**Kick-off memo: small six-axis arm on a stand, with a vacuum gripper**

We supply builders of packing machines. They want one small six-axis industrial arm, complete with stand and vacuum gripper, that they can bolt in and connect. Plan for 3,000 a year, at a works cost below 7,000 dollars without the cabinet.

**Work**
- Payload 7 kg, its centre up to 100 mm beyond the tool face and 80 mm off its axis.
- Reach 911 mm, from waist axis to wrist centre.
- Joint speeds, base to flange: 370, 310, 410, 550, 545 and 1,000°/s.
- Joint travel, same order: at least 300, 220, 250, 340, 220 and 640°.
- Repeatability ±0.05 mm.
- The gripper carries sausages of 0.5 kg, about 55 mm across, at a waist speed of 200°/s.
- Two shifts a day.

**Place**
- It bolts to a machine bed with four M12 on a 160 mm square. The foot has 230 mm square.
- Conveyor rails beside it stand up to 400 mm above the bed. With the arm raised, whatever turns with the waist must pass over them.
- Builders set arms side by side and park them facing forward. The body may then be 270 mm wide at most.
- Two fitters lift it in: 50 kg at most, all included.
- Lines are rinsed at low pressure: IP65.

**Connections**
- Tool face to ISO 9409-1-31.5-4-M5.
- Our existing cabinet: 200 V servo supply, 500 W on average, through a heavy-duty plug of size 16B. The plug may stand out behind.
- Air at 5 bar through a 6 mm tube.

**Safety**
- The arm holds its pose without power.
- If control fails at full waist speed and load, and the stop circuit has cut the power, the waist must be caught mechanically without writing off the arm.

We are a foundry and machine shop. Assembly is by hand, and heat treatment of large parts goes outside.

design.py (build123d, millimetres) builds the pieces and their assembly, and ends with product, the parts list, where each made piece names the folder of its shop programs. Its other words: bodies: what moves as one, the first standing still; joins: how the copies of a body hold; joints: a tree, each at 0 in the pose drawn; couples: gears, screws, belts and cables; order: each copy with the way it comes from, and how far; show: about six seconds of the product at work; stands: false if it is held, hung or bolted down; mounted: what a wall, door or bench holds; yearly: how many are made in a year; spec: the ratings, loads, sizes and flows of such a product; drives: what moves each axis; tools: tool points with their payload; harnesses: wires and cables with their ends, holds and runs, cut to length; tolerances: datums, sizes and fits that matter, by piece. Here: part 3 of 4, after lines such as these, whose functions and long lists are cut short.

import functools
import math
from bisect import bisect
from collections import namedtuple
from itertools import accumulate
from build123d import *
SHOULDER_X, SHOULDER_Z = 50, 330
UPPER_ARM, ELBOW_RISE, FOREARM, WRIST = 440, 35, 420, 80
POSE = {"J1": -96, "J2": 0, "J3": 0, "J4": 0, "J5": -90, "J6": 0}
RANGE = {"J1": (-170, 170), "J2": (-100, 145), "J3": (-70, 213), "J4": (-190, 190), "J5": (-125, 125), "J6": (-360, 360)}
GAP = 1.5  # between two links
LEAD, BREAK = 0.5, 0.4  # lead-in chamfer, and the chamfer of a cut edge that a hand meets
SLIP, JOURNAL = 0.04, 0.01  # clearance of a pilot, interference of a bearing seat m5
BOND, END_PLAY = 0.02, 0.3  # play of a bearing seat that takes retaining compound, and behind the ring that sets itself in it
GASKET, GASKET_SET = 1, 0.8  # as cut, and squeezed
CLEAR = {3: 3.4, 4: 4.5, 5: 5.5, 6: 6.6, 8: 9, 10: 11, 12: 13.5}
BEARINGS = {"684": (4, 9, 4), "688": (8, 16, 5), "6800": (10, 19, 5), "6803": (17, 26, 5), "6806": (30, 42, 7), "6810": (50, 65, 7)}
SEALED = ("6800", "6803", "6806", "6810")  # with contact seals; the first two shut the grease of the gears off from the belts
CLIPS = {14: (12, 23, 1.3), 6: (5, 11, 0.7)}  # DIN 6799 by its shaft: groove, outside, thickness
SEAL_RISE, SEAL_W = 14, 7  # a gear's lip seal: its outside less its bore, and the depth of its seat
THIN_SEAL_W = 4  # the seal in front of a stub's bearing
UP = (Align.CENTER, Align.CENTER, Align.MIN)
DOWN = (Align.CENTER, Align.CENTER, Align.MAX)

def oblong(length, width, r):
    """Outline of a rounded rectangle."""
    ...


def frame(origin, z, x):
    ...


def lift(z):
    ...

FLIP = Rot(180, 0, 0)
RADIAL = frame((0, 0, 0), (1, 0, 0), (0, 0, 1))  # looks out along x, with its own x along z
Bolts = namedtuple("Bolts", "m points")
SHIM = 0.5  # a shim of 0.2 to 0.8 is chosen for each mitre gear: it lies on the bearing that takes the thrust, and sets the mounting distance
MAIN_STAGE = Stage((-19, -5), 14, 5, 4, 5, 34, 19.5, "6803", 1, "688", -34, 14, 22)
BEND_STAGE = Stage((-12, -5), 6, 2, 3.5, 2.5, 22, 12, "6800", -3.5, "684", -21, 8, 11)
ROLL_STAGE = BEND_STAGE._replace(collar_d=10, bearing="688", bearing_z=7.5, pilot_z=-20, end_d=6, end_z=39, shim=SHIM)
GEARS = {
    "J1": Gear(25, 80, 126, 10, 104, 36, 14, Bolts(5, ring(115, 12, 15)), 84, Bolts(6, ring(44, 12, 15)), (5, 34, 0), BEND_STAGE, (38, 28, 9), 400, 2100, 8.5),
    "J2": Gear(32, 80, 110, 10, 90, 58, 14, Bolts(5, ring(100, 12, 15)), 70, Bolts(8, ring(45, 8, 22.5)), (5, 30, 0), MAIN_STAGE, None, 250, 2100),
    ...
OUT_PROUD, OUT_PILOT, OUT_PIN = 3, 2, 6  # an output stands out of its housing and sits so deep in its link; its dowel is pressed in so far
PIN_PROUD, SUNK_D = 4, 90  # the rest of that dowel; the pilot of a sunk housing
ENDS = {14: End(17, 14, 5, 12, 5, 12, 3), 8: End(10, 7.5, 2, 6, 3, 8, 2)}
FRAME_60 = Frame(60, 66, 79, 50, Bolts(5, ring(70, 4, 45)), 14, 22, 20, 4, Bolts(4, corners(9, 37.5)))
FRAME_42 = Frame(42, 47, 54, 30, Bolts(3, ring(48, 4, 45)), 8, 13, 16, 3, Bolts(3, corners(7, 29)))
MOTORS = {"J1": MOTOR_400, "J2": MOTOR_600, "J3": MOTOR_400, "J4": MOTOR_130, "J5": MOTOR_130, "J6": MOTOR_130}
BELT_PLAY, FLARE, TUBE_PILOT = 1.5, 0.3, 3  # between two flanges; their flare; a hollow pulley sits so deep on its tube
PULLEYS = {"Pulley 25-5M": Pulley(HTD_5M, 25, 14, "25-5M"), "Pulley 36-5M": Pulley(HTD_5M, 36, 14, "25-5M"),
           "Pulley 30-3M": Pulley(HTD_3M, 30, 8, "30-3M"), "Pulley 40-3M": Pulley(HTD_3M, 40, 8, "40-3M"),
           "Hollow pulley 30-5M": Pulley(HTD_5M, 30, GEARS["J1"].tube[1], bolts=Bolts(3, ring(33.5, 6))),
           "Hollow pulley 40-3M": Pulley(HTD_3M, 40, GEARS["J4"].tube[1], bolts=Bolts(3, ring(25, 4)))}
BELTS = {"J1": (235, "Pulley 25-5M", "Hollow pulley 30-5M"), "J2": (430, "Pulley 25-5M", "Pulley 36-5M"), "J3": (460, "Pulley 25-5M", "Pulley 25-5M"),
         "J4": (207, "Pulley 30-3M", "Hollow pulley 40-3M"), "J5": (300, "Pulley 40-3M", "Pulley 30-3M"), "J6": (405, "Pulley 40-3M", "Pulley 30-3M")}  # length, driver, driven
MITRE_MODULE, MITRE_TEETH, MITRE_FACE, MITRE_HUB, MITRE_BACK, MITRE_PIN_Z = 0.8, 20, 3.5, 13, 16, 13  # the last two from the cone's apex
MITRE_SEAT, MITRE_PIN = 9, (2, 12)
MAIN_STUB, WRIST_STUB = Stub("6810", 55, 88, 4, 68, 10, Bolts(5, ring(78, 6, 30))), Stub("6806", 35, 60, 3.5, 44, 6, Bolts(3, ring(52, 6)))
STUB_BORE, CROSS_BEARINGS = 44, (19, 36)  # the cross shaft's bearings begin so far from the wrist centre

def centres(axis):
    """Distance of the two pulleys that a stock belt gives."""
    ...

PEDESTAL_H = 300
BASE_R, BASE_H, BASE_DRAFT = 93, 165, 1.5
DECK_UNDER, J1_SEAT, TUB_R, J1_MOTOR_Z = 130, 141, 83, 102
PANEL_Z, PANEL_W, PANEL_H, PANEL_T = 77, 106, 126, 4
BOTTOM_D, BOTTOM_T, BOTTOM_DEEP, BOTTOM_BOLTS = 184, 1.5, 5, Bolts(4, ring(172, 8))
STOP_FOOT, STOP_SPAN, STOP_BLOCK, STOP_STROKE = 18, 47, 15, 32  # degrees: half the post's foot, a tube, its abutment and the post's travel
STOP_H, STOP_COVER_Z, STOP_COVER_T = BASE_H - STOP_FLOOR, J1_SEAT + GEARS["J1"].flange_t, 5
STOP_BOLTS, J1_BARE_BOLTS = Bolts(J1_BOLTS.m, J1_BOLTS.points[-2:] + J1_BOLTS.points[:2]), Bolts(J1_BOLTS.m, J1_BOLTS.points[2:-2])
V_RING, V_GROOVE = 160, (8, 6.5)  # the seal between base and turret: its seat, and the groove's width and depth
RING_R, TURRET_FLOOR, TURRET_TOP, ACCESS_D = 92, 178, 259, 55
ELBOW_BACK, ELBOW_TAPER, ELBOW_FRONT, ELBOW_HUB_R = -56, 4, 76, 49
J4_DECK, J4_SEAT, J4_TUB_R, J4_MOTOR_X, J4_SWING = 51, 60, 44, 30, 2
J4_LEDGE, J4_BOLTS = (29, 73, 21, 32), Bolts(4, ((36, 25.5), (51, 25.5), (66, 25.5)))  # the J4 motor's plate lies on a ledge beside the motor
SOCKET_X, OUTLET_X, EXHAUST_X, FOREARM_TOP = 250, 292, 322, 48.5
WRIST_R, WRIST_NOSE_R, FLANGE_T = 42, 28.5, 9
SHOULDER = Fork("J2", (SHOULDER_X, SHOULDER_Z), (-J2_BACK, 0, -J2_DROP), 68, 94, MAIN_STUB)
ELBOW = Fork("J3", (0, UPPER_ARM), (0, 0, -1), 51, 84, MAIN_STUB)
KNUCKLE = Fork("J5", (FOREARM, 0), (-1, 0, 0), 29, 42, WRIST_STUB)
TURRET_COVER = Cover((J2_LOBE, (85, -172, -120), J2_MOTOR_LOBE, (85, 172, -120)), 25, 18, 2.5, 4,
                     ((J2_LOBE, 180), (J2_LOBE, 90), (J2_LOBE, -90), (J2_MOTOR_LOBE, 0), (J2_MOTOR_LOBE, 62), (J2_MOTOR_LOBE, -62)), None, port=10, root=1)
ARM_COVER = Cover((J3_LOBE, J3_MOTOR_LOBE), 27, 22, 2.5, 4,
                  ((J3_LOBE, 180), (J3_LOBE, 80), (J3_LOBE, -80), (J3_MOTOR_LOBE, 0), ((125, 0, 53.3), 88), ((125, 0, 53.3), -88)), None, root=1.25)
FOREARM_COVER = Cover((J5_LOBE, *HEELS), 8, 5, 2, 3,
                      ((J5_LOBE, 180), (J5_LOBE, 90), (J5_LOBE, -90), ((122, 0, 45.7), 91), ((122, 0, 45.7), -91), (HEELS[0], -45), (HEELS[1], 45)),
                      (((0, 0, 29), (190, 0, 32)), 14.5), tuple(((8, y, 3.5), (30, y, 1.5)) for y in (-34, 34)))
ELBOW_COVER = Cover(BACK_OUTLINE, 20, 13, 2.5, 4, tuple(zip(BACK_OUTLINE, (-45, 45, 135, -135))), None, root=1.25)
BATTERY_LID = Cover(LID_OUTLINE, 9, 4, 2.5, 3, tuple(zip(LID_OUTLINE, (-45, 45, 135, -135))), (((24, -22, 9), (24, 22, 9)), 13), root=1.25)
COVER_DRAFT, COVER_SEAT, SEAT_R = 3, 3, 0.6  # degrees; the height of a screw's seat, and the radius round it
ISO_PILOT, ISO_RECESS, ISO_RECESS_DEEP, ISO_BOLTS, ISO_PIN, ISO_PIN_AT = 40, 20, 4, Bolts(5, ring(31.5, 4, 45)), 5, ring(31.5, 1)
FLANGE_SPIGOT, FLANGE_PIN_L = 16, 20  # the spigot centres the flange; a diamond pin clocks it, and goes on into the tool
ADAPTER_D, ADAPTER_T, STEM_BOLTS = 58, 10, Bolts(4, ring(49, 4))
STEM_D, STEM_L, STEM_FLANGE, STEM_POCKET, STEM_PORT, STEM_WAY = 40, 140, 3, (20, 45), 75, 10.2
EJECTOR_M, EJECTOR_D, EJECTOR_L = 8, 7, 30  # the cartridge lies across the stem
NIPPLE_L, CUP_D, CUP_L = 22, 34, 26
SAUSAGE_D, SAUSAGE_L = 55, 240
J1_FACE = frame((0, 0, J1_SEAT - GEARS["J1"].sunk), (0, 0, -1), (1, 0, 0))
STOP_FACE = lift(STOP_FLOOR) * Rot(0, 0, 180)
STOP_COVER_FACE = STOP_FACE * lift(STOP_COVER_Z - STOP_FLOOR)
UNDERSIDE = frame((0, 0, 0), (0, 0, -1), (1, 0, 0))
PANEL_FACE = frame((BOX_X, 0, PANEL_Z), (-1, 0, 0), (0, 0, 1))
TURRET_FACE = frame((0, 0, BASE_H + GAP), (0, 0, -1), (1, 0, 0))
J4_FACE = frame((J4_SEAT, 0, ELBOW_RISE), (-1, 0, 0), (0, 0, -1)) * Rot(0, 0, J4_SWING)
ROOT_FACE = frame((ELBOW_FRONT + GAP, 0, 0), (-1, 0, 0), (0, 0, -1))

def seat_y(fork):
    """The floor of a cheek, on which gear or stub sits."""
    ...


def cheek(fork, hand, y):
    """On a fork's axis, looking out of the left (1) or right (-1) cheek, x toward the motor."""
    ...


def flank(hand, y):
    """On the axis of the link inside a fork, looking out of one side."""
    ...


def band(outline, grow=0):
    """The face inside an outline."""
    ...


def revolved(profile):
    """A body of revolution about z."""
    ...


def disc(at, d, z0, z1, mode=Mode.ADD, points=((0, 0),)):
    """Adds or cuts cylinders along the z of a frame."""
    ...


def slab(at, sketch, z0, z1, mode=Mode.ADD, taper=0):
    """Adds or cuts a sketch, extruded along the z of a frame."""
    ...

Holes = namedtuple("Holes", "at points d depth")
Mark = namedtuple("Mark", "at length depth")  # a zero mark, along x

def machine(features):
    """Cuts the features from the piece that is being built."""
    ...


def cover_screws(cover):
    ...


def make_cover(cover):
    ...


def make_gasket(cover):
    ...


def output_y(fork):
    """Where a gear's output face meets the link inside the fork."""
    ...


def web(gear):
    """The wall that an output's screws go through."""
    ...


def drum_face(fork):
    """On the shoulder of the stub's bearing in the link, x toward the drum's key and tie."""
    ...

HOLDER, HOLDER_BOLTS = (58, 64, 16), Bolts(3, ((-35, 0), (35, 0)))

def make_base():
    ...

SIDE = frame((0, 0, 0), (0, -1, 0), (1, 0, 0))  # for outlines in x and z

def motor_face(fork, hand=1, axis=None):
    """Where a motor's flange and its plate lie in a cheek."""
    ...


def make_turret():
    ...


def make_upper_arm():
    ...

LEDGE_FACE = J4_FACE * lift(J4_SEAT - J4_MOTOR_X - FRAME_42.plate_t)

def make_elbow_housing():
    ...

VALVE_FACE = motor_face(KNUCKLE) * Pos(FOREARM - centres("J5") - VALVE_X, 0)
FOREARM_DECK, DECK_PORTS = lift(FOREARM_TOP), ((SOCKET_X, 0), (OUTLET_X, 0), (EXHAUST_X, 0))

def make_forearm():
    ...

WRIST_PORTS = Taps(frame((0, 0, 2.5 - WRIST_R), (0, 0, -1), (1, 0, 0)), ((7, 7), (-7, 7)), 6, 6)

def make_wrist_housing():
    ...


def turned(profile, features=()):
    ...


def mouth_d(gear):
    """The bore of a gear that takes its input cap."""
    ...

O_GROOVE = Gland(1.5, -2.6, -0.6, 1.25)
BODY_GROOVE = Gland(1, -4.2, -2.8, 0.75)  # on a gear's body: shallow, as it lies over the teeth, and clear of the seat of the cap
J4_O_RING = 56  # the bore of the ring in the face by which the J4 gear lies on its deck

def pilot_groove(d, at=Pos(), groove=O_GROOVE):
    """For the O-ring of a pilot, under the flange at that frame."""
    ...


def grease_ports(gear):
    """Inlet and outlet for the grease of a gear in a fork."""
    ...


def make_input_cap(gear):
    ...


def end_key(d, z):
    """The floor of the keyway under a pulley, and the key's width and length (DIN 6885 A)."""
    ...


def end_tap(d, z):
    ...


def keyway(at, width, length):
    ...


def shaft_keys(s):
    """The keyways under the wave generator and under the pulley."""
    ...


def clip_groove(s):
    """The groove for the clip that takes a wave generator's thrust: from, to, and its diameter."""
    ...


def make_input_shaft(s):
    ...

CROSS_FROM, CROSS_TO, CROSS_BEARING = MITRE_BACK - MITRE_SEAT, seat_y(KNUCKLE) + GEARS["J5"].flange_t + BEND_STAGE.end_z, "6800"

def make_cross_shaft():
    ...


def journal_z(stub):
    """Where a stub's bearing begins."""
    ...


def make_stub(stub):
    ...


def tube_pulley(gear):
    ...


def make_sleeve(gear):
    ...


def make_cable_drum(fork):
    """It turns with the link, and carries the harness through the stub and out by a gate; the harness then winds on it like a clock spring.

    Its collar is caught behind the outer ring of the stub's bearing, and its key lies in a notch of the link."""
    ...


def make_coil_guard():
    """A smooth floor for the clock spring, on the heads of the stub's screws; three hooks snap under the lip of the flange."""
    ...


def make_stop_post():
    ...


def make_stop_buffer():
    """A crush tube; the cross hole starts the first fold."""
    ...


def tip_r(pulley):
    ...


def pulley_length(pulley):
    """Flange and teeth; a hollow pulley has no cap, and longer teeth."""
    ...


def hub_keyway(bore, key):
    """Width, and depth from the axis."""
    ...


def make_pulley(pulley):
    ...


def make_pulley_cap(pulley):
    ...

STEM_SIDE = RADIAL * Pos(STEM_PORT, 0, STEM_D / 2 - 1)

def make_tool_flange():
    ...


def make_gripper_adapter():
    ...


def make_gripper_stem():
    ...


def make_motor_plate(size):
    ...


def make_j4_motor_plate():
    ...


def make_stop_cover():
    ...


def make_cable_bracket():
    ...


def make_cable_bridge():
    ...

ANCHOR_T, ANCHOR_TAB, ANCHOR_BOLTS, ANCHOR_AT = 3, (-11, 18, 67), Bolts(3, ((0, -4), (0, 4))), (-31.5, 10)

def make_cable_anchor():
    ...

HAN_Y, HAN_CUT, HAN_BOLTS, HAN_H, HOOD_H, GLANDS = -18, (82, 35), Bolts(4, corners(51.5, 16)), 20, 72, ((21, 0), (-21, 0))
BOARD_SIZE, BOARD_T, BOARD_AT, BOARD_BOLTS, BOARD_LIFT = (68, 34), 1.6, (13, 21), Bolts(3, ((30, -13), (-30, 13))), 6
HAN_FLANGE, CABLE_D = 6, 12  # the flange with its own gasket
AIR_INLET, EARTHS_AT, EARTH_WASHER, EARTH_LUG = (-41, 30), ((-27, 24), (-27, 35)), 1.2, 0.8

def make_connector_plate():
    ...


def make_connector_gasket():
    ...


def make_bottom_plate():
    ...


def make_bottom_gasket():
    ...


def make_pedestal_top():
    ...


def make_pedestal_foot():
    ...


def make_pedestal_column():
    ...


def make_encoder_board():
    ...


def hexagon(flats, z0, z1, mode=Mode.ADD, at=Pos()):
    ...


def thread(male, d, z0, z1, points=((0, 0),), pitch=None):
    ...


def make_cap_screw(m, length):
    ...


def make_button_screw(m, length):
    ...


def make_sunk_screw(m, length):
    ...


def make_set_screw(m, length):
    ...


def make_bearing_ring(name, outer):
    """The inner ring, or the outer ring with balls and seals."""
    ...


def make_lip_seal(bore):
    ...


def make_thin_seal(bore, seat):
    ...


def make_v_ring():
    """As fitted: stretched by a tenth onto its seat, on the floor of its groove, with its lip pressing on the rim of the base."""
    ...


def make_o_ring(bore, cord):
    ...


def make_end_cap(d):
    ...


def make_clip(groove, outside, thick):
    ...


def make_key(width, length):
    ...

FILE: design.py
def roller_track(gear, play):
    """The vee in which a gear's crossed rollers run."""
    r, z0, z1 = gear.out_d / 2 + play, OUT_PROUD - gear.length, gear.hub_t - gear.length
    return [(r, z0), (r, z0 + 1.5), (r + (z1 - z0) / 2 - 1.5, (z0 + z1) / 2), (r, z1 - 1.5), (r, z1)]


def tube_track(gear, play):
    """The ball track in which a hollow gear's input tube runs."""
    r = gear.tube[0] / 2 + play
    return [(r, gear.stage.wave[1] + 0.5), (r, -3.5), (r + 1.25, -2.25), (r, -1), (r, 0)]


def make_circular_spline(gear):
    """The gear's housing: flange, rigid toothed ring and the outer race of the output bearing."""
    s, teeth, end, back = gear.stage, 1.27 * gear.size + 0.2, OUT_PROUD - gear.length, -gear.sunk - gear.flange_t
    flange, shell = (gear.flange_d - SLIP) / 2, (gear.body_d - SLIP) / 2
    pilot = [((SUNK_D - SLIP) / 2, 0, LEAD), ((SUNK_D - SLIP) / 2, -gear.sunk)] if gear.sunk else []
    nose = [(shell, back), (shell, end, LEAD)] if shell < flange else []
    mouth = tube_track(gear, 0.03) if gear.tube else [(mouth_d(gear) / 2, s.wave[1] + 0.5), (mouth_d(gear) / 2, 0, 0.3)]
    mark = [] if nose else [Mark(lift(end) * FLIP * Pos(-shell, 0), 5, 1)]
    with BuildPart() as piece:
        add(revolved([*pilot, (flange, -gear.sunk, 0.3), (flange, back), *nose, *roller_track(gear, 0.01), (teeth + 0.6, gear.hub_t - gear.length + 1), (teeth + 0.6, s.wave[0]),
                      (teeth, s.wave[0]), (teeth, s.wave[1] + 0.5), *mouth]))
        if gear is GEARS["J4"]:
            (_, z0, z1, deep), r = O_GROOVE, J4_O_RING / 2
            add(revolved([(r, 0), (r + z1 - z0, 0), (r + z1 - z0, -deep), (r, -deep)]), mode=Mode.SUBTRACT)
        elif nose and not gear.tube:  # it passes through the cheek of a fork
            pilot_groove(gear.body_d, lift(back), BODY_GROOVE)
        machine([Holes(lift(-gear.sunk), gear.bolts.points, CLEAR[gear.bolts.m], gear.flange_t), *mark])
    return piece.part


def make_flexspline(gear):
    """The thin toothed cup, on the inner race that is the gear's output."""
    s, r, floor = gear.stage, 1.27 * gear.size, gear.hub_t - gear.length
    _, outer, wide = BEARINGS[s.pilot]
    seat, top = (outer - JOURNAL / 2) / 2, s.pilot_z + wide + 2
    recess = [(0, 2.5 - gear.length), (FLANGE_SPIGOT / 2, 2.5 - gear.length), (FLANGE_SPIGOT / 2, -gear.length)]
    boss = [(seat + 3, floor + 2), (seat + 3, top)] if top > floor + 2 else []
    inside = ([(gear.tube[1] / 2, floor + 2), (gear.tube[1] / 2, -gear.length)] if gear.tube else
              [*boss, (seat, top, LEAD), (seat, s.pilot_z), (seat - 0.8, s.pilot_z), (seat - 0.8, s.pilot_z - 1), (0, s.pilot_z - 1), *recess])
    track = roller_track(gear, -SLIP / 2)
    with BuildPart() as piece:
        add(revolved([(track[0][0], -gear.length, LEAD), *track[1:], (0.6 * r + 2, floor), (0.6 * r + 2, floor + 1.2), (r, floor + 1.2, 0.6), (r, s.wave[1]), (r - 0.8, s.wave[1]),
                      (r - 0.8, floor + 2), *inside]))
        disc(Pos(), gear.out.m, -gear.length, floor - 1, Mode.SUBTRACT, gear.out.points)
        play, deep = (SLIP / 2, PIN_PROUD + END_PLAY) if gear.tube else (0, OUT_PIN)
        disc(Pos(), gear.pin[0] + play, -gear.length, deep - gear.length, Mode.SUBTRACT, [gear.pin[1:]])
    return piece.part


TUBE_THREAD = 8.5


def make_wave_generator(gear):
    # The cam with its thin ball bearing, and on a hollow gear the input tube; the cam is drawn round
    s, r = gear.stage, 1.27 * gear.size - 0.83
    (z0, z1), bore = s.wave, (gear.tube[1] if gear.tube else s.bore) / 2
    tube = [(gear.tube[0] / 2, z1), *tube_track(gear, 0)[1:4], (gear.tube[0] / 2, gear.tube[2], 0.3), (bore, gear.tube[2])] if gear.tube else [(bore, z1, 0.3)]
    with BuildPart() as piece:
        add(revolved([(bore, z0), (r - 5, z0), (r - 5, z0 + 1.5), (r - 1.5, z0 + 1.5), (r - 1.5, z0), (r, z0, 0.3), (r, z1), (r - 1.5, z1), (r - 1.5, z1 - 1.5), (r - 5, z1 - 1.5), (r - 5, z1), *tube]))
        if gear.tube:
            disc(lift(gear.tube[2]), 3, -TUBE_THREAD, 0, Mode.SUBTRACT, tube_pulley(gear).bolts.points)
        else:
            wide, deep = hub_keyway(s.bore, s.key)
            with Locations((0, 0, z0)):
                Box(deep, wide, z1 - z0, align=(Align.MIN, Align.CENTER, Align.MIN), mode=Mode.SUBTRACT)
    return piece.part


def motor_section(size, across):
    with BuildSketch() as face:
        Rectangle(size.side, size.side)
        Circle(across / 2, mode=Mode.INTERSECT)
    return face.sketch


def pulley_z(size):
    return size.shaft_l - ENDS[size.shaft].length


def motor_levels(motor):
    """Where the brake and the encoder begin, and the rotor's radius."""
    return motor.brake_l + motor.frame.cap_l - motor.length, motor.frame.cap_l - motor.length, 0.28 * motor.frame.side


def make_stator(motor):
    size, (brake, _, r) = motor.frame, motor_levels(motor)
    with BuildPart() as piece:
        slab(Pos(), motor_section(size, size.corner), -7, 0)
        slab(Pos(), motor_section(size, size.round), brake, -7)
        disc(Pos(), size.pilot, 0, 2.5)
        disc(Pos(), 2 * r + 1, brake + 3, -8, Mode.SUBTRACT)
        disc(Pos(), size.shaft + 0.06, brake, -8, Mode.SUBTRACT)
        disc(Pos(), ENDS[size.shaft].shoulder + 0.06, -8, 2.5, Mode.SUBTRACT)
        disc(Pos(), size.bolts.m, -9, 0, Mode.SUBTRACT, size.bolts.points)
    return piece.part


def make_rotor(motor):
    """Shaft, magnet drum, brake disc and code disc."""
    size, (brake, encoder, r) = motor.frame, motor_levels(motor)
    with BuildPart() as piece:
        add(revolved([(0, encoder - 3), (size.shaft / 2, encoder - 3), (size.shaft / 2, size.shaft_l, LEAD), (0, size.shaft_l)]))
        disc(Pos(), 2 * r, brake + 3.2, -8.2)
        disc(Pos(), 0.7 * size.side, brake - 4, brake - 1)
        disc(Pos(), 0.5 * size.side, encoder - 3, encoder - 2)
        disc(Pos(), ENDS[size.shaft].shoulder, -8.2, pulley_z(size))
        keyway(*end_key(size.shaft, size.shaft_l))
        machine([end_tap(size.shaft, size.shaft_l)])
    return piece.part


def make_brake(motor):
    size, (brake, encoder, _) = motor.frame, motor_levels(motor)
    with BuildPart() as piece:
        slab(Pos(), motor_section(size, size.round), encoder, brake)
        disc(Pos(), 0.7 * size.side + 2, brake - 4.3, brake, Mode.SUBTRACT)
        disc(Pos(), size.shaft + 1, encoder, brake, Mode.SUBTRACT)
    return piece.part


POWER_SOCKET, SIGNAL_SOCKET, COIL_SOCKET = (7.3, 10.3, 6.2), (4.6, 9.2, 3.2), (4.6, 8, 3.2)  # Micro-Fit 2x3, JST GH 6 and GH 5


def motor_sockets(motor):
    """The mouths of the power and the encoder socket, on the flat of the end cap."""
    return [RADIAL * Pos(6 - motor.length, y, motor.frame.side / 7) for y in (7, -8)]


def make_encoder(motor):
    size, (_, encoder, _) = motor.frame, motor_levels(motor)
    with BuildPart() as piece:
        add(revolved([(0, encoder), (size.side / 2 - 2, encoder), (size.side / 2 - 2, -motor.length, 2), (0, -motor.length)]))
        disc(Pos(), 0.5 * size.side + 2, encoder - 3.5, encoder, Mode.SUBTRACT)
        with Locations((size.side / 7, 0, encoder - 4.5)):
            Box(size.side, size.side, size.cap_l, align=(Align.MIN, Align.CENTER, Align.MAX), mode=Mode.SUBTRACT)
        for at, sizes in zip(motor_sockets(motor), (POWER_SOCKET, SIGNAL_SOCKET)):
            with Locations(at):
                Box(*sizes, align=DOWN, mode=Mode.SUBTRACT)
    return piece.part


def make_belt(axis):
    # The belt's back, on the tips of both pulleys; its teeth are left off
    driver, driven = (PULLEYS[name] for name in BELTS[axis][1:])
    outline = ((0, 0, tip_r(driven) + 0.02), (centres(axis), 0, tip_r(driver) + 0.02))
    with BuildPart() as piece:
        extrude(band(outline, driver.tooth.back), driver.tooth.belt / 2, both=True)
        extrude(band(outline), driver.tooth.belt / 2, both=True, mode=Mode.SUBTRACT)
    return piece.part


def make_mitre_gear():
    """Straight bevel gear of 45 degrees, its apex at the origin; the teeth are involutes on the back cone."""
    r, m = MITRE_MODULE * MITRE_TEETH / 2, MITRE_MODULE
    cone = r * math.sqrt(2)
    toe, base = 1 - MITRE_FACE / cone, cone * math.cos(math.radians(20))

    def involute(radius):
        angle = math.acos(min(base / radius, 1))
        return math.tan(angle) - angle

    def flank_point(height, side):
        turn = side * ((math.pi * m / 2 - 0.08) / 2 / cone + involute(cone) - involute(cone + height))
        out = ((cone + height) * math.cos(turn) - cone) / math.sqrt(2)
        return Vector(r + out, (cone + height) * math.sin(turn), r - out)

    heights = [k * m for k in (-1.5, -0.8, -0.4, 0, 0.5, 1)]
    heel = [flank_point(h, 1) for h in heights] + [flank_point(h, -1) for h in heights[::-1]]
    tooth = Solid.make_loft([Wire.make_polygon(heel), Wire.make_polygon([p * toe for p in heel])], ruled=True)
    root = (r - 1.25 * m / math.sqrt(2), r + 1.25 * m / math.sqrt(2))
    with BuildPart() as piece:
        add(revolved([(3, root[1] * toe), (root[0] * toe, root[1] * toe), root, (root[0], root[1] + 0.8), (MITRE_HUB / 2, root[1] + 1.5), (MITRE_HUB / 2, MITRE_BACK), (3, MITRE_BACK)]))
        with PolarLocations(0, MITRE_TEETH):
            add(tooth)
        disc(RADIAL * Pos(MITRE_PIN_Z, 0), MITRE_PIN[0], -r, r, Mode.SUBTRACT)
    return piece.part


def make_standoff(length, stud):
    with BuildPart() as piece:
        hexagon(5.5, 0, length)
        disc(Pos(), 3, -stud, 0)
        disc(Pos(), 3, max(length - 8, 0.8), length, Mode.SUBTRACT)
    return piece.part


def make_ring(bore, outside, high):
    return turned([(bore / 2, 0), (outside / 2, 0), (outside / 2, high), (bore / 2, high)])


def make_dowel(d, length):
    return turned([(0, 0), (d / 2, 0, LEAD), (d / 2, length, LEAD), (0, length)])


def make_diamond_pin(d, length, shank_d, sunk):
    """Its head is relieved toward the round dowel or spigot, so that it sets only the angle; the shank is pressed in up to the head."""
    r, shank = (d - SLIP) / 2, (shank_d + 0.02) / 2
    with BuildPart() as piece:
        add(revolved([(0, 0), (shank, 0, LEAD), (shank, sunk), (r, sunk), (r, length, LEAD), (0, length)]))
        with BuildSketch(Plane.XY.offset(sunk)):
            Circle(d)
            Polygon((0.7 * d, 0), (0, 0.4 * d), (-0.7 * d, 0), (0, -0.4 * d), align=None, mode=Mode.SUBTRACT)
        extrude(amount=length, mode=Mode.SUBTRACT)
    return piece.part


LEVER_X, LEVER_RISE, LEVER_PIN = 30, 8, 5


def make_base_connector():
    """Bulkhead housing with its insert and the pivots of its levers."""
    with BuildPart() as piece:
        slab(Pos(), band(oblong(113, 43, 5)), 0, HAN_FLANGE)
        slab(Pos(), band(oblong(93, 43, 5)), HAN_FLANGE, HAN_H)
        slab(Pos(), band(oblong(HAN_CUT[0] - 4, HAN_CUT[1] - 3, 2)), -8, 0)
        disc(Pos(), CLEAR[4], 0, HAN_FLANGE, Mode.SUBTRACT, HAN_BOLTS.points)
        disc(SIDE, LEVER_PIN, -25, 25, points=((-LEVER_X, HAN_H - LEVER_RISE), (LEVER_X, HAN_H - LEVER_RISE)))
    return piece.part


def make_hood():
    with BuildPart() as piece:
        extrude(band(oblong(93, 43, 5)), HOOD_H, taper=1)
        fillet(piece.edges().group_by(Axis.Z)[-1], 3)
        disc(SIDE, LEVER_PIN, -25, 25, points=((-LEVER_X, LEVER_RISE), (LEVER_X, LEVER_RISE)))
        disc(Pos(), 20, HOOD_H - 10, HOOD_H, Mode.SUBTRACT, GLANDS)
    return piece.part


def make_locking_lever():
    """A stirrup whose cheeks hook over the pins of housing and hood."""
    with BuildPart() as piece:
        slab(SIDE, band(((0, -LEVER_RISE, 6), (22, LEVER_RISE + 6, 4), (0, LEVER_RISE, 6))), -23.5, 23.5)
        Box(44, 44, 60, mode=Mode.SUBTRACT)
        for z in (-LEVER_RISE, LEVER_RISE):
            slab(SIDE, band(((-10, z, LEVER_PIN / 2), (0, z, LEVER_PIN / 2))), -25, 25, Mode.SUBTRACT)
    return piece.part


GLAND_L = 24


def make_gland():
    with BuildPart() as piece:
        add(revolved([(0, -6), (10, -6), (10, 8), (11, 8), (11, GLAND_L, 3), (0, GLAND_L)]))
        hexagon(24, 0, 5)
        hexagon(24, 9, 18)
        disc(Pos(), CABLE_D, -6, GLAND_L, Mode.SUBTRACT)
    return piece.part


def make_air_inlet():
    with BuildPart() as piece:
        add(revolved([(0, -16), (4.2, -16), (4.2, -7), (5, -7), (5, 0), (6, 0), (6, 16, 1), (0, 16)]))
        hexagon(14, 0, 7)
        disc(Pos(), 4, -16, 16, Mode.SUBTRACT)
    return piece.part


def make_silencer():
    """A sintered disc behind a check valve, with a push-in port under its thread."""
    with BuildPart() as piece:
        add(revolved([(0, -13), (4.2, -13), (4.2, -6), (5, -6), (5, 0), (5.5, 0), (5.5, 7, 1.5), (0, 7)]))
        hexagon(13, 0, 3)
        disc(Pos(), 4, -12, 4, Mode.SUBTRACT)
        disc(BULKHEAD_PORT, 4, -5, 1, Mode.SUBTRACT)
    return piece.part


def make_ejector():
    """A screw-in cartridge: the nozzle at its tip, suction ports in its waist, and the exhaust through its key socket."""
    # Its two O-rings are left off
    r, tip = EJECTOR_D / 2, -EJECTOR_L
    with BuildPart() as piece:
        add(revolved([(1.25, tip), (r, tip, LEAD), (r, tip + 5), (r - 1, tip + 5), (r - 1, tip + 17), (r, tip + 17), (r, -6), (EJECTOR_M / 2, -6), (EJECTOR_M / 2, 0, 0.3),
                      (1.5, 0), (1.5, tip + 8), (0.4, tip + 8), (0.4, tip + 5)]))
        disc(RADIAL * Pos(tip + 11, 0), 2.8, -r, r, Mode.SUBTRACT)
        hexagon(4, -3, 0, Mode.SUBTRACT)
    return piece.part


def make_vacuum_filter():
    """A thimble that comes out with the cup fitting."""
    # The mesh in its windows is left off
    with BuildPart() as piece:
        add(revolved([(1.75, -4), (2.55, -4, 0.3), (2.55, 0), (3.5, 0), (3.5, 24, 1), (0, 24), (0, 23), (1.75, 23)]))
        disc(RADIAL, 3, -4, 4, Mode.SUBTRACT, [(z, 0) for z in (5, 10, 15, 20)])
    return piece.part


ELBOW_FITTING = (11, 17)  # a push-in elbow's height to its tube, and its reach
BULKHEAD_PORT = RADIAL * Pos(-10, 0, 4.2)


def make_air_elbow(bulkhead):
    """Push-in swivel elbow for 4 mm tube; the bulkhead form has a second port under its thread."""
    high, reach = ELBOW_FITTING
    with BuildPart() as piece:
        add(revolved([*([(0, -13), (4.2, -13), (4.2, -6), (5, -6), (5, 0)] if bulkhead else [(0, -5), (2.5, -5), (2.5, 0)]), (4, 0), (4, high), (0, high)]))
        hexagon(13 if bulkhead else 9, 0, 4)
        disc(RADIAL * Pos(high, 0), 10, -5, reach)
        disc(RADIAL * Pos(high, 0), 4, -2, reach, Mode.SUBTRACT)
        disc(Pos(), 2.5, -11, high, Mode.SUBTRACT)
        disc(BULKHEAD_PORT, 4, -5, 1, Mode.SUBTRACT)
    return piece.part


def make_tool_socket():
    """M12 panel socket under its cap."""
    with BuildPart() as piece:
        add(revolved([(0, -8), (6, -8), (6, 0), (7.5, 0), (7.5, 13, 1.5), (0, 13)]))
        hexagon(16, 0, 3)
    return piece.part


VALVE_SIZE = (30, 44, 30)
VALVE_PORTS = Pos(10, -8, -30) * FLIP, *(frame((x, 22, z), (0, 1, 0), (0, 0, 1)) for x, z in ((0, -24), (-8, -15)))  # supply, tool and exhaust
VALVE_SOCKET = frame((0, -22, -24), (0, -1, 0), (0, 0, 1))


def make_valve_block():
    with BuildPart() as piece:
        extrude(band(oblong(23, 67, 4)), 3)
        Box(*VALVE_SIZE, align=DOWN)
        with Locations((0, 11, 3), (0, -11, 3)):
            Box(22, 15, 10, align=UP)
        disc(Pos(), CLEAR[3], 0, 3, Mode.SUBTRACT, FRAME_42.ears.points)
        for port in VALVE_PORTS:
            disc(port, 4, -8, 0, Mode.SUBTRACT)
        with Locations(VALVE_SOCKET):
            Box(*COIL_SOCKET, align=DOWN, mode=Mode.SUBTRACT)
    return piece.part


CELL_D, CELL_L = 14.3, 50.3
CELL_Y, CELL_Z = [(k - 1.5) * 15.4 for k in range(4)], 1.5 + CELL_D / 2 - HOLDER[2]


def make_cell():
    return turned([(0, 0), (CELL_D / 2, 0, 0.4), (CELL_D / 2, CELL_L - 1.2, 0.4), (2.55, CELL_L - 1.2), (2.55, CELL_L), (0, CELL_L)])


def make_battery_holder():
    with BuildPart() as piece:
        slab(Pos(), band(oblong(*HOLDER[:2], 2)), -HOLDER[2], 0)
        extrude(band(oblong(79, HOLDER[1], 4)), 1.5)
        for y in CELL_Y:
            disc(RADIAL * Pos(CELL_Z, y), CELL_D + 0.3, -CELL_L / 2 - 2, CELL_L / 2 + 2, Mode.SUBTRACT)
        with Locations(*[(0, y, CELL_Z) for y in CELL_Y]):
            Box(CELL_L + 4, CELL_D - 0.7, HOLDER[2], align=UP, mode=Mode.SUBTRACT)
        with Locations(*[(way * (CELL_L / 2 + 1), y, 1 - HOLDER[2]) for y in CELL_Y for way in (1, -1)]):
            Box(2, 6, 11, align=UP)  # spring contacts
        disc(Pos(), CLEAR[3], 0, 1.5, Mode.SUBTRACT, HOLDER_BOLTS.points)
    return piece.part


def make_cup_fitting():
    """The cup's neck is stretched over its barb."""
    with BuildPart() as piece:
        add(revolved([(0, -10), (6, -10), (6, 0), (9, 0), (9, NIPPLE_L), (4.2, NIPPLE_L), (4.2, NIPPLE_L + 6), (4.8, NIPPLE_L + 6), (3.5, NIPPLE_L + 9), (0, NIPPLE_L + 9)]))
        hexagon(27, 0, 9)
        hexagon(22, 13, NIPPLE_L)
        disc(Pos(), 5, -10, NIPPLE_L + 9, Mode.SUBTRACT)
    return piece.part


SAUSAGE_AT = RADIAL * Pos(CUP_L + SAUSAGE_D / 2, 0)


def make_suction_cup():
    """Bellows cup, its lip lying round the sausage."""
    r = CUP_D / 2
    folds = [(9, 6), (r - 1, 10), (10, 14), (r - 1, 18), (10, 22), (r, CUP_L + 7)]
    with BuildPart() as piece:
        add(revolved([(4, 0), (9, 0), *folds, *[(x - 2, z) for x, z in folds[::-1]], (4, 6)]))
        disc(SAUSAGE_AT, SAUSAGE_D, -CUP_D, CUP_D, Mode.SUBTRACT)
    return piece.part


def make_sausage():
    with BuildPart() as piece:
        Cylinder(SAUSAGE_D / 2, SAUSAGE_L)
        fillet(piece.edges().filter_by(GeomType.CIRCLE), 0.42 * SAUSAGE_D)
    return piece.part


# ================================================================ the list of pieces: each has its shape and its words
SHAPES, PIECES = {}, {}
YELLOW, GREY, STEEL = "#f0c000", "#3a3d3b", "mild steel S235"


def made(name, material, finish, make, *sizes):
    SHAPES[name] = functools.partial(make, *sizes)
    PIECES[name] = {"folder": name.lower().replace(" ", "_").replace("-", "_"), "material": material, "finish": finish}


def bought(name, sold_as, make, *sizes, **words):
    SHAPES[name], PIECES[name] = functools.partial(make, *sizes), {"bought": sold_as, **words}
    return name


made("Pedestal foot", STEEL, "#66726d paint", make_pedestal_foot)
made("Pedestal column", STEEL, "#66726d paint", make_pedestal_column)
made("Pedestal top", STEEL, "#66726d paint", make_pedestal_top)
made("Base", "aluminium A356", f"{GREY} paint", make_base)
for label, maker in (("Turret", make_turret), ("Upper arm", make_upper_arm), ("Elbow housing", make_elbow_housing), ("Forearm", make_forearm), ("Wrist housing", make_wrist_housing)):
    made(label, "aluminium A356", f"{YELLOW} paint", maker)
COVERS = {"Turret": TURRET_COVER, "Arm": ARM_COVER, "Elbow": ELBOW_COVER, "Forearm": FOREARM_COVER, "Battery": BATTERY_LID}
for label, form in COVERS.items():
    material, finish = ("aluminium A380", "paint") if form is FOREARM_COVER else ("PC-ABS", "plastic")  # the shallow cover is die-cast, to keep its gasket squeezed between the screws
    made(f"{label} cover", material, f"{GREY if form is BATTERY_LID else YELLOW} {finish}", make_cover, form)
    made(f"{label} gasket", "rubber NBR", "black rubber", make_gasket, form)
made("Connector gasket", "rubber NBR", "black rubber", make_connector_gasket)
made("Connector plate", STEEL, f"{GREY} paint", make_connector_plate)
made("Bottom gasket", "rubber NBR", "black rubber", make_bottom_gasket)
made("Bottom plate", "steel DC01", "zinc steel", make_bottom_plate)
made("Large motor plate", STEEL, "zinc steel", make_motor_plate, FRAME_60)
made("Small motor plate", STEEL, "zinc steel", make_motor_plate, FRAME_42)
made("J4 motor plate", STEEL, "zinc steel", make_j4_motor_plate)
made("Stop cover", STEEL, "zinc steel", make_stop_cover)
made("Cable anchor", STEEL, "zinc steel", make_cable_anchor)
for label, maker in (("Cable bracket", make_cable_bracket), ("Cable bridge", make_cable_bridge)):
    made(label, "steel DC01", "zinc steel", maker)
for label, form in PULLEYS.items():
    made(label, "aluminium 7075-T6", "aluminium", make_pulley, form)
for label in ("25-5M", "30-3M", "40-3M"):
    made(f"Pulley cap {label}", "aluminium 7075-T6", "aluminium", make_pulley_cap, PULLEYS[f"Pulley {label}"])
for label in ("J2", "J3", "J5", "J6"):
    made(f"{label} input cap", "aluminium 6061-T6", "black anodised aluminium" if label == "J6" else "aluminium", make_input_cap, GEARS[label])
SHAFTS = {MAIN_STAGE: "Main input shaft", BEND_STAGE: "J5 input shaft", ROLL_STAGE: "J6 input shaft"}
for form, label in SHAFTS.items():
    made(label, "alloy steel 42CrMo4", "steel", make_input_shaft, form)
made("Cross shaft", "alloy steel 42CrMo4", "steel", make_cross_shaft)
made("Stop post", "alloy steel 42CrMo4", "zinc steel", make_stop_post)
made("Stop buffer", "aluminium 6063-T6", "aluminium", make_stop_buffer)
made("Main stub", "aluminium 7075-T6", "aluminium", make_stub, MAIN_STUB)
made("Wrist stub", "aluminium 7075-T6", "aluminium", make_stub, WRIST_STUB)
for label in ("J1", "J4"):
    made(f"{label} cable sleeve", "acetal (POM)", "white plastic", make_sleeve, GEARS[label])
for form in (SHOULDER, ELBOW):
    made(f"{form.axis} cable drum", "acetal (POM)", "white plastic", make_cable_drum, form)
made("Coil guard", "acetal (POM)", "white plastic", make_coil_guard)
made("Tool flange", "steel C45", "nickel", make_tool_flange)
made("Gripper adapter", "aluminium 6061-T6", "black anodised aluminium", make_gripper_adapter)
made("Gripper stem", "aluminium 6061-T6", "#6d7472 anodised aluminium", make_gripper_stem)
made("Encoder board", "FR4", "green plastic", make_encoder_board)

BASE = lift(PEDESTAL_H)
TURRET = BASE * Rot(0, 0, POSE["J1"])
ARM = TURRET * Pos(SHOULDER_X, 0, SHOULDER_Z) * Rot(0, POSE["J2"], 0)
HOUSING = ARM * lift(UPPER_ARM) * Rot(0, -POSE["J3"], 0)
FORE = HOUSING * lift(ELBOW_RISE) * Rot(POSE["J4"], 0, 0)
HAND = FORE * Pos(FOREARM, 0) * Rot(0, -POSE["J5"], 0)
TOOL = HAND * RADIAL * lift(WRIST) * Rot(0, 0, POSE["J6"])
PLACES, BODIES, JOINS, JOINTS, COUPLES, DRIVEN_BY, ENCODERS = {}, {"base": []}, [], [], [], {}, {}


def point(at, x=0, y=0, z=0):
    return [round(v, 4) for v in (at * Pos(x, y, z)).position]


def way(at, x=0, y=0, z=1):
    return [round(v, 6) for v in (at * Pos(x, y, z)).position - at.position]


def last(piece):
    return f"{piece}-{len(PLACES[piece])}"


def place(piece, body, at):
    PLACES.setdefault(piece, []).append(at)
    BODIES.setdefault(body, []).append(last(piece))
    return last(piece)


def step(copies, at, travel=60):
    """A step of the order: the copies come down the z of a frame."""
    return {"put": copies, "from": way(at), "travel": travel}


def put(piece, body, at, travel=60, under=False, **joined):
    """Places one copy, from above its frame or from under it; press="Other-1" and the like name its joins."""
    copy = place(piece, body, at)
    JOINS.extend([copy, other, how] for how, other in joined.items())
    return step([copy], at * FLIP if under else at, travel)


def group(name, steps, at, travel=120):
    return [{"group": name, "steps": steps}, step([f"@{name}"], at, travel)]


def screws(body, at, bolts, length, travel=50):
    """A nylon patch all round the thread locks each screw, and seals the tapped holes that run through a wall."""
    piece = bought(f"Screw M{bolts.m}x{length}, nylon patch", f"ISO4762 M{bolts.m}x{length}", make_cap_screw, bolts.m, length, finish="blackened steel")
    return step([place(piece, body, at * Pos(x, y)) for x, y in bolts.points], at, travel)


def button_screws(body, at, bolts, length=8, travel=60):
    piece = bought(f"Button screw M{bolts.m}x{length}, nylon patch", f"ISO7380 M{bolts.m}x{length}", make_button_screw, bolts.m, length)
    return step([place(piece, body, at * Pos(x, y)) for x, y in bolts.points], at, travel)


def dowel(d, length, body, at, seat, under=False):
    # m6 in H7, a tap fit
    return put(bought(f"Dowel {d}x{length}", f"ISO2338 {d}x{length}", make_dowel, d, length), body, at, 30, under, press=seat)


def diamond_pin(name, d, length, shank_d, sunk, body, at, seat):
    piece = bought(name, f"diamond locating pin {d} e8, shank {shank_d} p6", make_diamond_pin, d, length, shank_d, sunk, material="tool steel O1", finish="steel")
    return put(piece, body, at, press=seat)


def link_dowel(gear, body, at, link):
    """A sealed gear takes no pressing force: its dowel is pressed into the bare link, and slips into the output. at: the gear's input face."""
    return dowel(gear.pin[0], OUT_PIN + PIN_PROUD, body, at * Pos(*gear.pin[1:], -gear.length - OUT_PIN), link)


def key_step(body, at, shaft, seat, width, length):
    # A tap fit in its P9 seat
    size = f"{width}x{width}x{length}"
    return put(bought(f"Key {size}", f"parallel key DIN 6885 A {size}", make_key, width, length, material="steel C45", finish="steel"), body, at * seat, press=shaft)


def shim(size, body, at, under=False):
    """For the bearing of that size; it touches the inner ring only."""
    bore = BEARINGS[size][0]
    outside = bore + (2 if bore > 5 else 1)
    name = f"{bore}x{outside}"
    piece = bought(f"Shim {name}", f"shim ring {name}, chosen from 0.2 to 0.8", make_ring, bore + 0.1, outside, SHIM, material="spring steel", finish="steel")
    return put(piece, body, at, under=under)


def o_ring(bore, cord, body, at, under=False):
    size = f"{bore:g}x{cord:g}"
    return put(bought(f"O-ring {size}", f"ORING {size}", make_o_ring, bore, cord, material="rubber NBR"), body, at, under=under)


def pilot_o_ring(d, body, at, groove=O_GROOVE):
    """Into the groove of a pilot, under the flange at that frame."""
    return o_ring(d - 2 * groove.deep, groove.cord, body, at * lift((groove.z0 + groove.z1) / 2), under=True)


def grease_plugs(body, at, ports):
    """Flush plugs on the outside of the wrist; under the covers, screws whose heads seat on the cap."""
    sold_as, make = ("ISO4026", make_set_screw) if ports is WRIST_PORTS else ("ISO7380", make_button_screw)
    piece = bought(f"Grease plug M{ports.m}, thread sealed", f"{sold_as} M{ports.m}x6", make, ports.m, 6)
    return step([place(piece, body, at * ports.at * Pos(x, y)) for x, y in ports.points], at * ports.at)


def end_cap(d, body, at, link):
    return put(bought(f"End cap {d}", f"sealing end cap {d}x5 NBR", make_end_cap, d, material="rubber NBR", finish=f"{YELLOW} paint"), body, at, 150, press=link)


def bearing(size, at, inner, outer, under=False, travel=60):
    """inner, outer: the body of each ring, the copy on which it sits, and its join: glue is retaining compound, and a ring with none floats in its seat."""
    bore, outside, wide = BEARINGS[size]
    sold_as = f"ball bearing {size}-2RS {bore}x{outside}x{wide}" if size in SEALED else f"BEARING {size}"
    rings = []
    for side, (body, seat, how) in (("inner", inner), ("outer", outer)):
        rings.append(place(bought(f"Bearing {size} {side} ring", sold_as, make_bearing_ring, size, side == "outer", material="bearing steel 100Cr6", finish="steel"), body, at))
        if how:
            JOINS.append([rings[-1], seat, how])
    return step(rings, at * FLIP if under else at, travel)


def lip_seal(gear, body, at, link):
    size = f"{gear.body_d}x{gear.body_d + SEAL_RISE}x{SEAL_W - 1}"
    piece = bought(f"Lip seal {size}", f"rotary shaft seal {size} NBR", make_lip_seal, gear.body_d, material="rubber NBR", finish="black rubber")
    return put(piece, body, at * lift(-SEAL_W), press=link)


def cover_steps(name, body, at):
    cover = COVERS[name]
    return [put(f"{name} gasket", body, at * lift((GASKET_SET - GASKET) / 2)), put(f"{name} cover", body, at * lift(GASKET_SET)),
            screws(body, at * lift(GASKET_SET + COVER_SEAT), Bolts(cover.m, cover_screws(cover)), 2 * cover.m + 2)]


def hinge(name, on, at, moves=None):
    limits = {"range": [end - POSE[name] for end in RANGE[name]]} if name in RANGE else {}
    JOINTS.append({"name": name, "type": "hinge", "on": on, "moves": moves or name, "at": point(at), "axis": way(at), **limits})


def pulley_steps(name, body, at, shaft, end_z):
    """A key and its pulley, on a shaft that ends at end_z."""
    bore = PULLEYS[name].bore
    return [key_step(body, at, shaft, *end_key(bore, end_z)), put(name, body, at * lift(end_z - ENDS[bore].length))]


def pulley_cap_steps(name, body):
    """Cap and end screw of the last pulley of that name."""
    pulley = PULLEYS[name]
    at, end = PLACES[name][-1] * lift(pulley_length(pulley)), ENDS[pulley.bore]
    screw = bought(f"Countersunk screw M{end.m}x{end.screw_l}, nylon patch", f"ISO10642 M{end.m}x{end.screw_l}", make_sunk_screw, end.m, end.screw_l)
    return [put(f"Pulley cap {pulley.cap}", body, at), put(screw, body, at * lift(end.cap_t))]

def gear_steps(axis, at, fixed, moving, turned_at=None):
    """A strain wave unit with its input shaft, bearings and cap; at is its input face, and turned_at the same face as the output stands."""
    gear, fast, out = GEARS[axis], f"{axis} input", turned_at or at
    s, kind, pulley = gear.stage, "sealed hollow-shaft " * bool(gear.tube), BELTS[axis][2]
    sold_as = f"{kind}high-torque strain wave reducer size {gear.size}, ratio {gear.ratio}, with crossed roller bearing for a tilting moment of {gear.tilt} N m"
    sold_as += ", and a lip seal on its output" * (axis == "J6")
    words = {"material": "alloy steel 42CrMo4", "finish": "blackened steel" if axis == "J6" else "steel"}
    taps = thread(False, gear.out.m, -gear.length, gear.hub_t - gear.length - 1, gear.out.points)
    tube = {"threads": thread(False, 3, gear.tube[2], gear.tube[2] - TUBE_THREAD, PULLEYS[pulley].bolts.points)} if gear.tube else {}
    grams = [round(share * gear.grams) for share in ((0.63, 0.27, 0.1) if gear.tube else (0.52, 0.31, 0.17))]
    housing = place(bought(f"{axis} circular spline", sold_as, make_circular_spline, gear, grams=grams[0], **words), fixed, at)
    output = place(bought(f"{axis} flexspline", sold_as, make_flexspline, gear, grams=grams[1], threads=taps, **words), moving, out)
    wave = place(bought(f"{axis} wave generator", sold_as, make_wave_generator, gear, grams=grams[2], **tube, **words), fast, at)
    hinge(fast, fixed, at * lift(sum(s.wave) / 2))
    same_way = Vector(way(at)).dot(Vector(next(j["axis"] for j in JOINTS if j["name"] == axis)))
    COUPLES.append({"follows": fast, "drive": axis, "ratio": -gear.ratio * round(same_way), "between": [wave, output], "unit": True})
    if gear.tube:  # the pulley is screwed to the end of the input tube, with its flange toward the gear
        seat, high = at * lift(gear.tube[2] - TUBE_PILOT), pulley_length(PULLEYS[pulley])
        sealing = [o_ring(J4_O_RING, O_GROOVE.cord, fixed, at * lift(O_GROOVE.cord / 2 - O_GROOVE.deep))] if axis == "J4" else []  # the seat of J1 lies inside the V-ring
        return [step([housing, output, wave], at), *sealing, put(pulley, fast, seat), screws(fast, seat * lift(high), PULLEYS[pulley].bolts, 20 if axis == "J1" else 12)]
    pin_at = out * Pos(*gear.pin[1:], OUT_PIN - gear.length) * FLIP  # pressed in over an anvil in the empty cup
    pin = (diamond_pin(f"Diamond pin {ISO_PIN}x{FLANGE_PIN_L}", ISO_PIN, FLANGE_PIN_L, gear.pin[0], OUT_PIN, moving, pin_at * Rot(0, 0, 90), output) if axis == "J6" else
           dowel(gear.pin[0], OUT_PIN + PIN_PROUD, moving, pin_at, output))
    shaft, cap = place(SHAFTS[s], fast, at), place(f"{axis} input cap", fixed, at)
    _, groove_z, groove_d = clip_groove(s)
    clip = bought(f"E-clip {groove_d}", f"DIN6799 {groove_d}", make_clip, *CLIPS[s.bore])
    closing = [step([cap], at), pilot_o_ring(mouth_d(gear), fixed, at)]
    turning = [step([shaft], at), key_step(fast, at, shaft, *shaft_keys(s)[0]), step([wave], at * FLIP),
               {**put(clip, fast, at * lift(groove_z) * FLIP, 30, snap=shaft), "from": way(at, -1, 0, 0)}]
    if s is ROLL_STAGE:
        turning.append(shim(s.pilot, fast, at * lift(s.pilot_z + BEARINGS[s.pilot][2]), under=True))
        closing.append(pilot_o_ring(s.hub_d, fixed, at * lift(s.cap_t) * FLIP))
    else:
        closing.append(grease_plugs(fixed, at, grease_ports(gear)))
    turning.append(bearing(s.bearing, at * lift(s.bearing_z), (fast, shaft, "press" if s is MAIN_STAGE else "glue"), (fixed, cap, "glue")))
    return [step([housing, output], at), pin, bearing(s.pilot, at * lift(s.pilot_z), (fast, shaft, "glue"), (moving, output, "press")),
            *group(f"{axis} shaft", turning, at), *group(f"{axis} cap", closing, at),
            *(mitre_steps(fast, HAND * RADIAL, shaft) if axis == "J6" else pulley_steps(pulley, fast, at, shaft, s.end_z))]


def mitre_steps(body, at, shaft):
    piece = bought("Mitre gear", f"mitre gear m{MITRE_MODULE} z{MITRE_TEETH}, case-hardened", make_mitre_gear, material="case-hardening steel 16MnCr5", finish="steel")
    d, length = MITRE_PIN
    pin = bought(f"Spring pin {d}x{length}", f"coiled spring pin ISO 8750 {d}x{length}", make_ring, d / 2, d + SLIP, length, material="spring steel", finish="steel")
    steps = [put(piece, body, at, under=True), put(pin, body, at * RADIAL * Pos(MITRE_PIN_Z, 0, -length / 2), 40, press=shaft)]
    JOINS.append([last(pin), last(piece), "press"])
    return steps


def motor_steps(axis, body, at, clock, plate_name, drives=None):
    """A servo motor on its plate, with its pulley; at is its flange, and clock turns its sockets."""
    motor, fast, (_, pulley, driven) = MOTORS[axis], f"{axis} rotor", BELTS[axis]
    size, name, driven, tap = motor.frame, f"Motor {motor.watts} W", last(driven), end_tap(motor.frame.shaft, motor.frame.shaft_l)
    sold_as = f"short AC servo motor 200 V {motor.watts} W {motor.torque} N m, 6500 rpm, with 24 V brake {motor.brake} N m and absolute encoder"
    parts = [place(bought(f"{name} stator", sold_as, make_stator, motor, grams=round(0.55 * motor.grams), material="aluminium 6063-T6", finish="black paint",
                          threads=thread(False, size.bolts.m, 0, -9, size.bolts.points)), body, at),
             place(bought(f"{name} rotor", sold_as, make_rotor, motor, grams=round(0.22 * motor.grams), material="steel C45", finish="steel",
                          threads=thread(False, tap.m, size.shaft_l, size.shaft_l - tap.depth)), fast, at),
             place(bought(f"{name} brake", sold_as, make_brake, motor, grams=round(0.19 * motor.grams), material=STEEL, finish="dark grey paint"), body, at),
             place(bought(f"{name} encoder", sold_as, make_encoder, motor, grams=round(0.04 * motor.grams), material="PBT-GF30", finish="red plastic"), body, at * Rot(0, 0, clock))]
    DRIVEN_BY[axis], ENCODERS[axis] = parts[:2], (parts[3], at * Rot(0, 0, clock))
    key, wheel = pulley_steps(pulley, fast, at, parts[1], size.shaft_l)
    steps = [step(parts, at), key, put(plate_name, body, at * Pos(-centres(axis) if axis == "J4" else 0, 0)), screws(body, at * lift(size.plate_t), size.bolts, size.bolts.m + 5),
             wheel, *pulley_cap_steps(pulley, fast)]
    hinge(fast, body, at)
    COUPLES.append({"follows": fast, "drive": drives or f"{axis} input", "between": [last(pulley), driven], "belt": f"{axis} belt-1"})
    return steps


def belt_step(axis, body, motor_at):
    size, tooth = MOTORS[axis].frame, PULLEYS[BELTS[axis][1]].tooth
    piece = bought(f"{axis} belt", f"toothed belt HTD {BELTS[axis][0]}-{tooth.pitch}M-{tooth.belt}", make_belt, axis, material="rubber CR", finish="black rubber")
    # An endless belt, slipped over both pulleys and tightened by sliding the motor
    return {"put": [place(piece, body, motor_at * Pos(-centres(axis), 0, pulley_z(size) + tooth.flange + (tooth.belt + BELT_PLAY) / 2))], "in_place": "wound"}


def belt_drive(axis, body, at, clock, hanging=False, drives=None):
    """A motor goes in through its window, or hangs under its pads; then the belt, the driven pulley's cap, and the screws."""
    size, driven = MOTORS[axis].frame, BELTS[axis][2]
    cap = pulley_cap_steps(driven, drives or f"{axis} input") if PULLEYS[driven].cap else []
    unit = motor_steps(axis, body, at, clock, "Large motor plate" if size is FRAME_60 else "Small motor plate", drives)
    heads = at * FLIP if hanging else at * lift(size.plate_t)
    return [*group(f"{axis} motor", unit, heads, 140), belt_step(axis, body, at), *cap, screws(body, heads, size.ears, 4 * size.ears.m - 4, 130)]


def gear_in_fork(fork, link, fixed, moving, inner, lengths):
    """The gear goes in through the left cheek, and its output screws through the right one."""
    gear = GEARS[fork.axis]
    y = seat_y(fork) + gear.flange_t
    at, output_screws = link * cheek(fork, 1, y), button_screws if fork is KNUCKLE else screws  # the mitre gear passes over the low heads
    unit = [*gear_steps(fork.axis, at, fixed, moving, inner * flank(1, y)), pilot_o_ring(gear.body_d, fixed, at * lift(-gear.flange_t), BODY_GROOVE)]
    return [*group(f"{fork.axis} gear", unit, at), screws(fixed, at * lift(gear.stage.cap_t), gear.bolts, lengths[0]),
            output_screws(moving, inner * flank(1, output_y(fork) - web(gear)) * FLIP, gear.out, lengths[1], 170)]


def stub_in_fork(fork, link, fixed, moving, casting, travel=60):
    """Bearing and seal go into the link through the right cheek, and the stub into them."""
    stub, at = fork.stub, link * cheek(fork, -1, seat_y(fork))
    name, seat = "Main stub" if stub is MAIN_STUB else "Wrist stub", BEARINGS[stub.bearing][1]
    steps, size = [put(name, fixed, at), pilot_o_ring(stub.pilot, fixed, at)], f"{stub.seal}x{seat}x{THIN_SEAL_W}"
    seal = bought(f"Lip seal {size}", f"rotary shaft seal {size} NBR", make_thin_seal, stub.seal, seat, material="rubber NBR", finish="black rubber")
    if stub is WRIST_STUB:
        fast, centre = "J6 cross shaft", HAND * flank(-1, 0) * Rot(0, 0, 180 / MITRE_TEETH)
        seats = (fast, "Cross shaft-1", "glue"), (fixed, last(name), "glue")
        shaft = [put("Cross shaft", fast, centre), *mitre_steps(fast, centre, "Cross shaft-1"), shim(CROSS_BEARING, fast, centre * lift(CROSS_BEARINGS[0] - SHIM))]
        steps += [bearing(CROSS_BEARING, centre * lift(CROSS_BEARINGS[0]), *seats, under=True), bearing(CROSS_BEARING, centre * lift(CROSS_BEARINGS[1]), *seats),
                  *group("cross shaft", shaft, centre * FLIP), *pulley_steps(BELTS["J6"][2], fast, centre, "Cross shaft-1", CROSS_TO)]
        hinge(fast, moving, centre * lift(CROSS_BEARINGS[0]))
        COUPLES.append({"follows": fast, "drive": "J6 input", "ratio": 1, "between": ["Mitre gear-2", "Mitre gear-1"]})
    return [bearing(stub.bearing, at * lift(journal_z(stub)), (fixed, last(name), None), (moving, casting, "glue"), travel=travel),
            put(seal, moving, link * cheek(fork, -1, fork.half - LEAD - THIN_SEAL_W), travel, press=casting),
            *group(f"{fork.axis} stub", steps, at), screws(fixed, at * lift(stub.flange_t), stub.bolts, 2 * stub.bolts.m + 2)]


def drum_in_fork(fork, link, fixed, moving, inner, casting):
    """The cable drum goes into the link ahead of bearing, seal and stub, and the guard goes over the stub's screws."""
    return [put(f"{fork.axis} cable drum", moving, inner * drum_face(fork)), *stub_in_fork(fork, link, fixed, moving, casting, 90),
            put("Coil guard", fixed, PLACES["Main stub"][-1], snap=last("Main stub"))]


def standoffs(body, at, bolts, length, stud, travel=60):
    piece = bought(f"Standoff M3x{length}", f"hexagon standoff M3 x {length}, male-female", make_standoff, length, stud, material="free-cutting steel 11SMnPb30", finish="zinc steel",
                   threads=thread(True, 3, 0, -stud) + thread(False, 3, length, max(length - 8, 0.8)))
    return step([place(piece, body, at * Pos(x, y)) for x, y in bolts.points], at, travel)


def stop_steps(at):
    """The post of the J1 stop between its crush tubes, under their cover."""
    lid = BASE * STOP_COVER_FACE
    return [put("Stop post", "base", at), *[put("Stop buffer", "base", at * Rot(0, 0, start)) for start in (STOP_FOOT, -STOP_FOOT - STOP_SPAN)],
            put("Stop cover", "base", lid), screws("base", lid * lift(STOP_COVER_T), STOP_BOLTS, 25)]


def earth_steps(at):
    return [put(bought("Earth washer", "serrated lock washer DIN 6798 A 4.3", make_ring, 4.3, 8, EARTH_WASHER, material="spring steel", finish="zinc steel"), "base", at),
            put(bought("Earth screw, nylon patch", "ISO7380 M4x6", make_button_screw, 4, 6, finish="zinc steel"), "base", at * lift(EARTH_WASHER + EARTH_LUG))]


hinge("J1", "base", BASE * lift(BASE_H), "turret")
hinge("J2", "turret", ARM * flank(1, 0), "upper arm")
hinge("J3", "upper arm", HOUSING * flank(-1, 0), "elbow")
hinge("J4", "elbow", FORE * ROOT_FACE * FLIP, "forearm")
hinge("J5", "forearm", HAND * flank(-1, 0), "wrist")
hinge("J6", "wrist", TOOL * lift(-FLANGE_T), "flange")

J1_MOTOR, J4_MOTOR = BASE * frame((centres("J1"), 0, J1_MOTOR_Z), (0, 0, 1), (1, 0, 0)), HOUSING * J4_FACE * Pos(centres("J4"), 0, J4_SEAT - J4_MOTOR_X) * FLIP
PANEL, BOTTOM = BASE * PANEL_FACE * lift(GASKET_SET), BASE * UNDERSIDE * lift(GASKET_SET - BOTTOM_DEEP)
HAN, BOARD, ANCHOR = PANEL * Pos(0, HAN_Y, PANEL_T), PANEL * Pos(*BOARD_AT) * FLIP, PANEL * Pos(*ANCHOR_AT) * FLIP
INLET, SOCKET, OUTLET = PANEL * Pos(*AIR_INLET, PANEL_T), FORE * FOREARM_DECK * Pos(SOCKET_X, 0), FORE * FOREARM_DECK * Pos(OUTLET_X, 0) * Rot(0, 0, 135)
EARTHS, VALVES, EXHAUST = [PANEL * Pos(*at) * FLIP for at in EARTHS_AT], FORE * VALVE_FACE, FORE * FOREARM_DECK * Pos(EXHAUST_X, 0) * Rot(0, 0, 135)
STEM = TOOL * lift(ADAPTER_T) * Rot(0, 0, -90)
STEM_ELBOW, CUP = STEM * STEM_SIDE * Rot(0, 0, 180), TOOL * lift(ADAPTER_T + STEM_L + NIPPLE_L) * Rot(0, 0, 4)
J4_TURNED = FORE * ROOT_FACE * lift(ELBOW_FRONT + GAP - J4_SEAT)  # the J4 gear's input face, as its output stands
BRASS = {"material": "brass C360", "finish": "nickel"}

ORDER = [
    # base with the J1 drive; the arm is built on a stand, and stays open below until it is wired
    put("Base", "base", BASE), *group("J1 gear", gear_steps("J1", BASE * J1_FACE, "base", "turret", TURRET * J1_FACE), BASE),
    screws("base", BASE * STOP_COVER_FACE, J1_BARE_BOLTS, 20), *stop_steps(BASE * STOP_FACE), *belt_drive("J1", "base", J1_MOTOR, 135, hanging=True),
    # turret
    *group("turret", [put("Turret", "turret", TURRET), link_dowel(GEARS["J1"], "turret", TURRET * J1_FACE, "Turret-1"), put("J1 cable sleeve", "turret", TURRET * J1_FACE),
                      put(bought("V-ring seal", f"V-ring face seal {V_RING} NBR", make_v_ring, material="rubber NBR", finish="black rubber"), "turret",
                          TURRET * TURRET_FACE * lift(-V_GROOVE[1]), press="Turret-1")], TURRET),
    screws("turret", TURRET * lift(TURRET_FLOOR), GEARS["J1"].out, 20, 240), end_cap(ACCESS_D, "turret", TURRET * lift(TURRET_TOP), "Turret-1"),
    # upper arm with the J2 drive
    *group("upper arm", [put("Upper arm", "upper arm", ARM), lip_seal(GEARS["J2"], "upper arm", ARM * flank(1, SHOULDER.half), "Upper arm-1")], ARM, 150),
    *gear_in_fork(SHOULDER, TURRET, "turret", "upper arm", ARM, (25, 20)), *drum_in_fork(SHOULDER, TURRET, "turret", "upper arm", ARM, "Upper arm-1"),
    *belt_drive("J2", "turret", TURRET * motor_face(SHOULDER), -160),
    # elbow housing with the J3 drive
    *group("elbow", [put("Elbow housing", "elbow", HOUSING), lip_seal(GEARS["J3"], "elbow", HOUSING * flank(1, ELBOW.half), "Elbow housing-1")], ARM),
    *gear_in_fork(ELBOW, ARM, "upper arm", "elbow", HOUSING, (30, 16)), *drum_in_fork(ELBOW, ARM, "upper arm", "elbow", HOUSING, "Elbow housing-1"),
    *belt_drive("J3", "upper arm", ARM * motor_face(ELBOW), 0),
    # J4 drive
    *group("J4 gear", gear_steps("J4", HOUSING * J4_FACE, "elbow", "forearm", J4_TURNED), HOUSING * J4_FACE * FLIP),
    screws("elbow", HOUSING * J4_FACE * FLIP * lift(GEARS["J4"].flange_t), GEARS["J4"].bolts, 16),
    *group("J4 motor", motor_steps("J4", "elbow", J4_MOTOR, 180, "J4 motor plate"), J4_MOTOR * FLIP, 130), belt_step("J4", "elbow", J4_MOTOR),
    screws("elbow", HOUSING * LEDGE_FACE * lift(FRAME_42.plate_t), J4_BOLTS, 10, 110),
    # forearm; its screws go in through the hole between its cheeks
    *group("forearm", [put("Forearm", "forearm", FORE), link_dowel(GEARS["J4"], "forearm", J4_TURNED, "Forearm-1"), lip_seal(GEARS["J4"], "forearm", FORE * ROOT_FACE, "Forearm-1"),
                       put("J4 cable sleeve", "forearm", HOUSING * J4_FACE)], FORE * RADIAL),
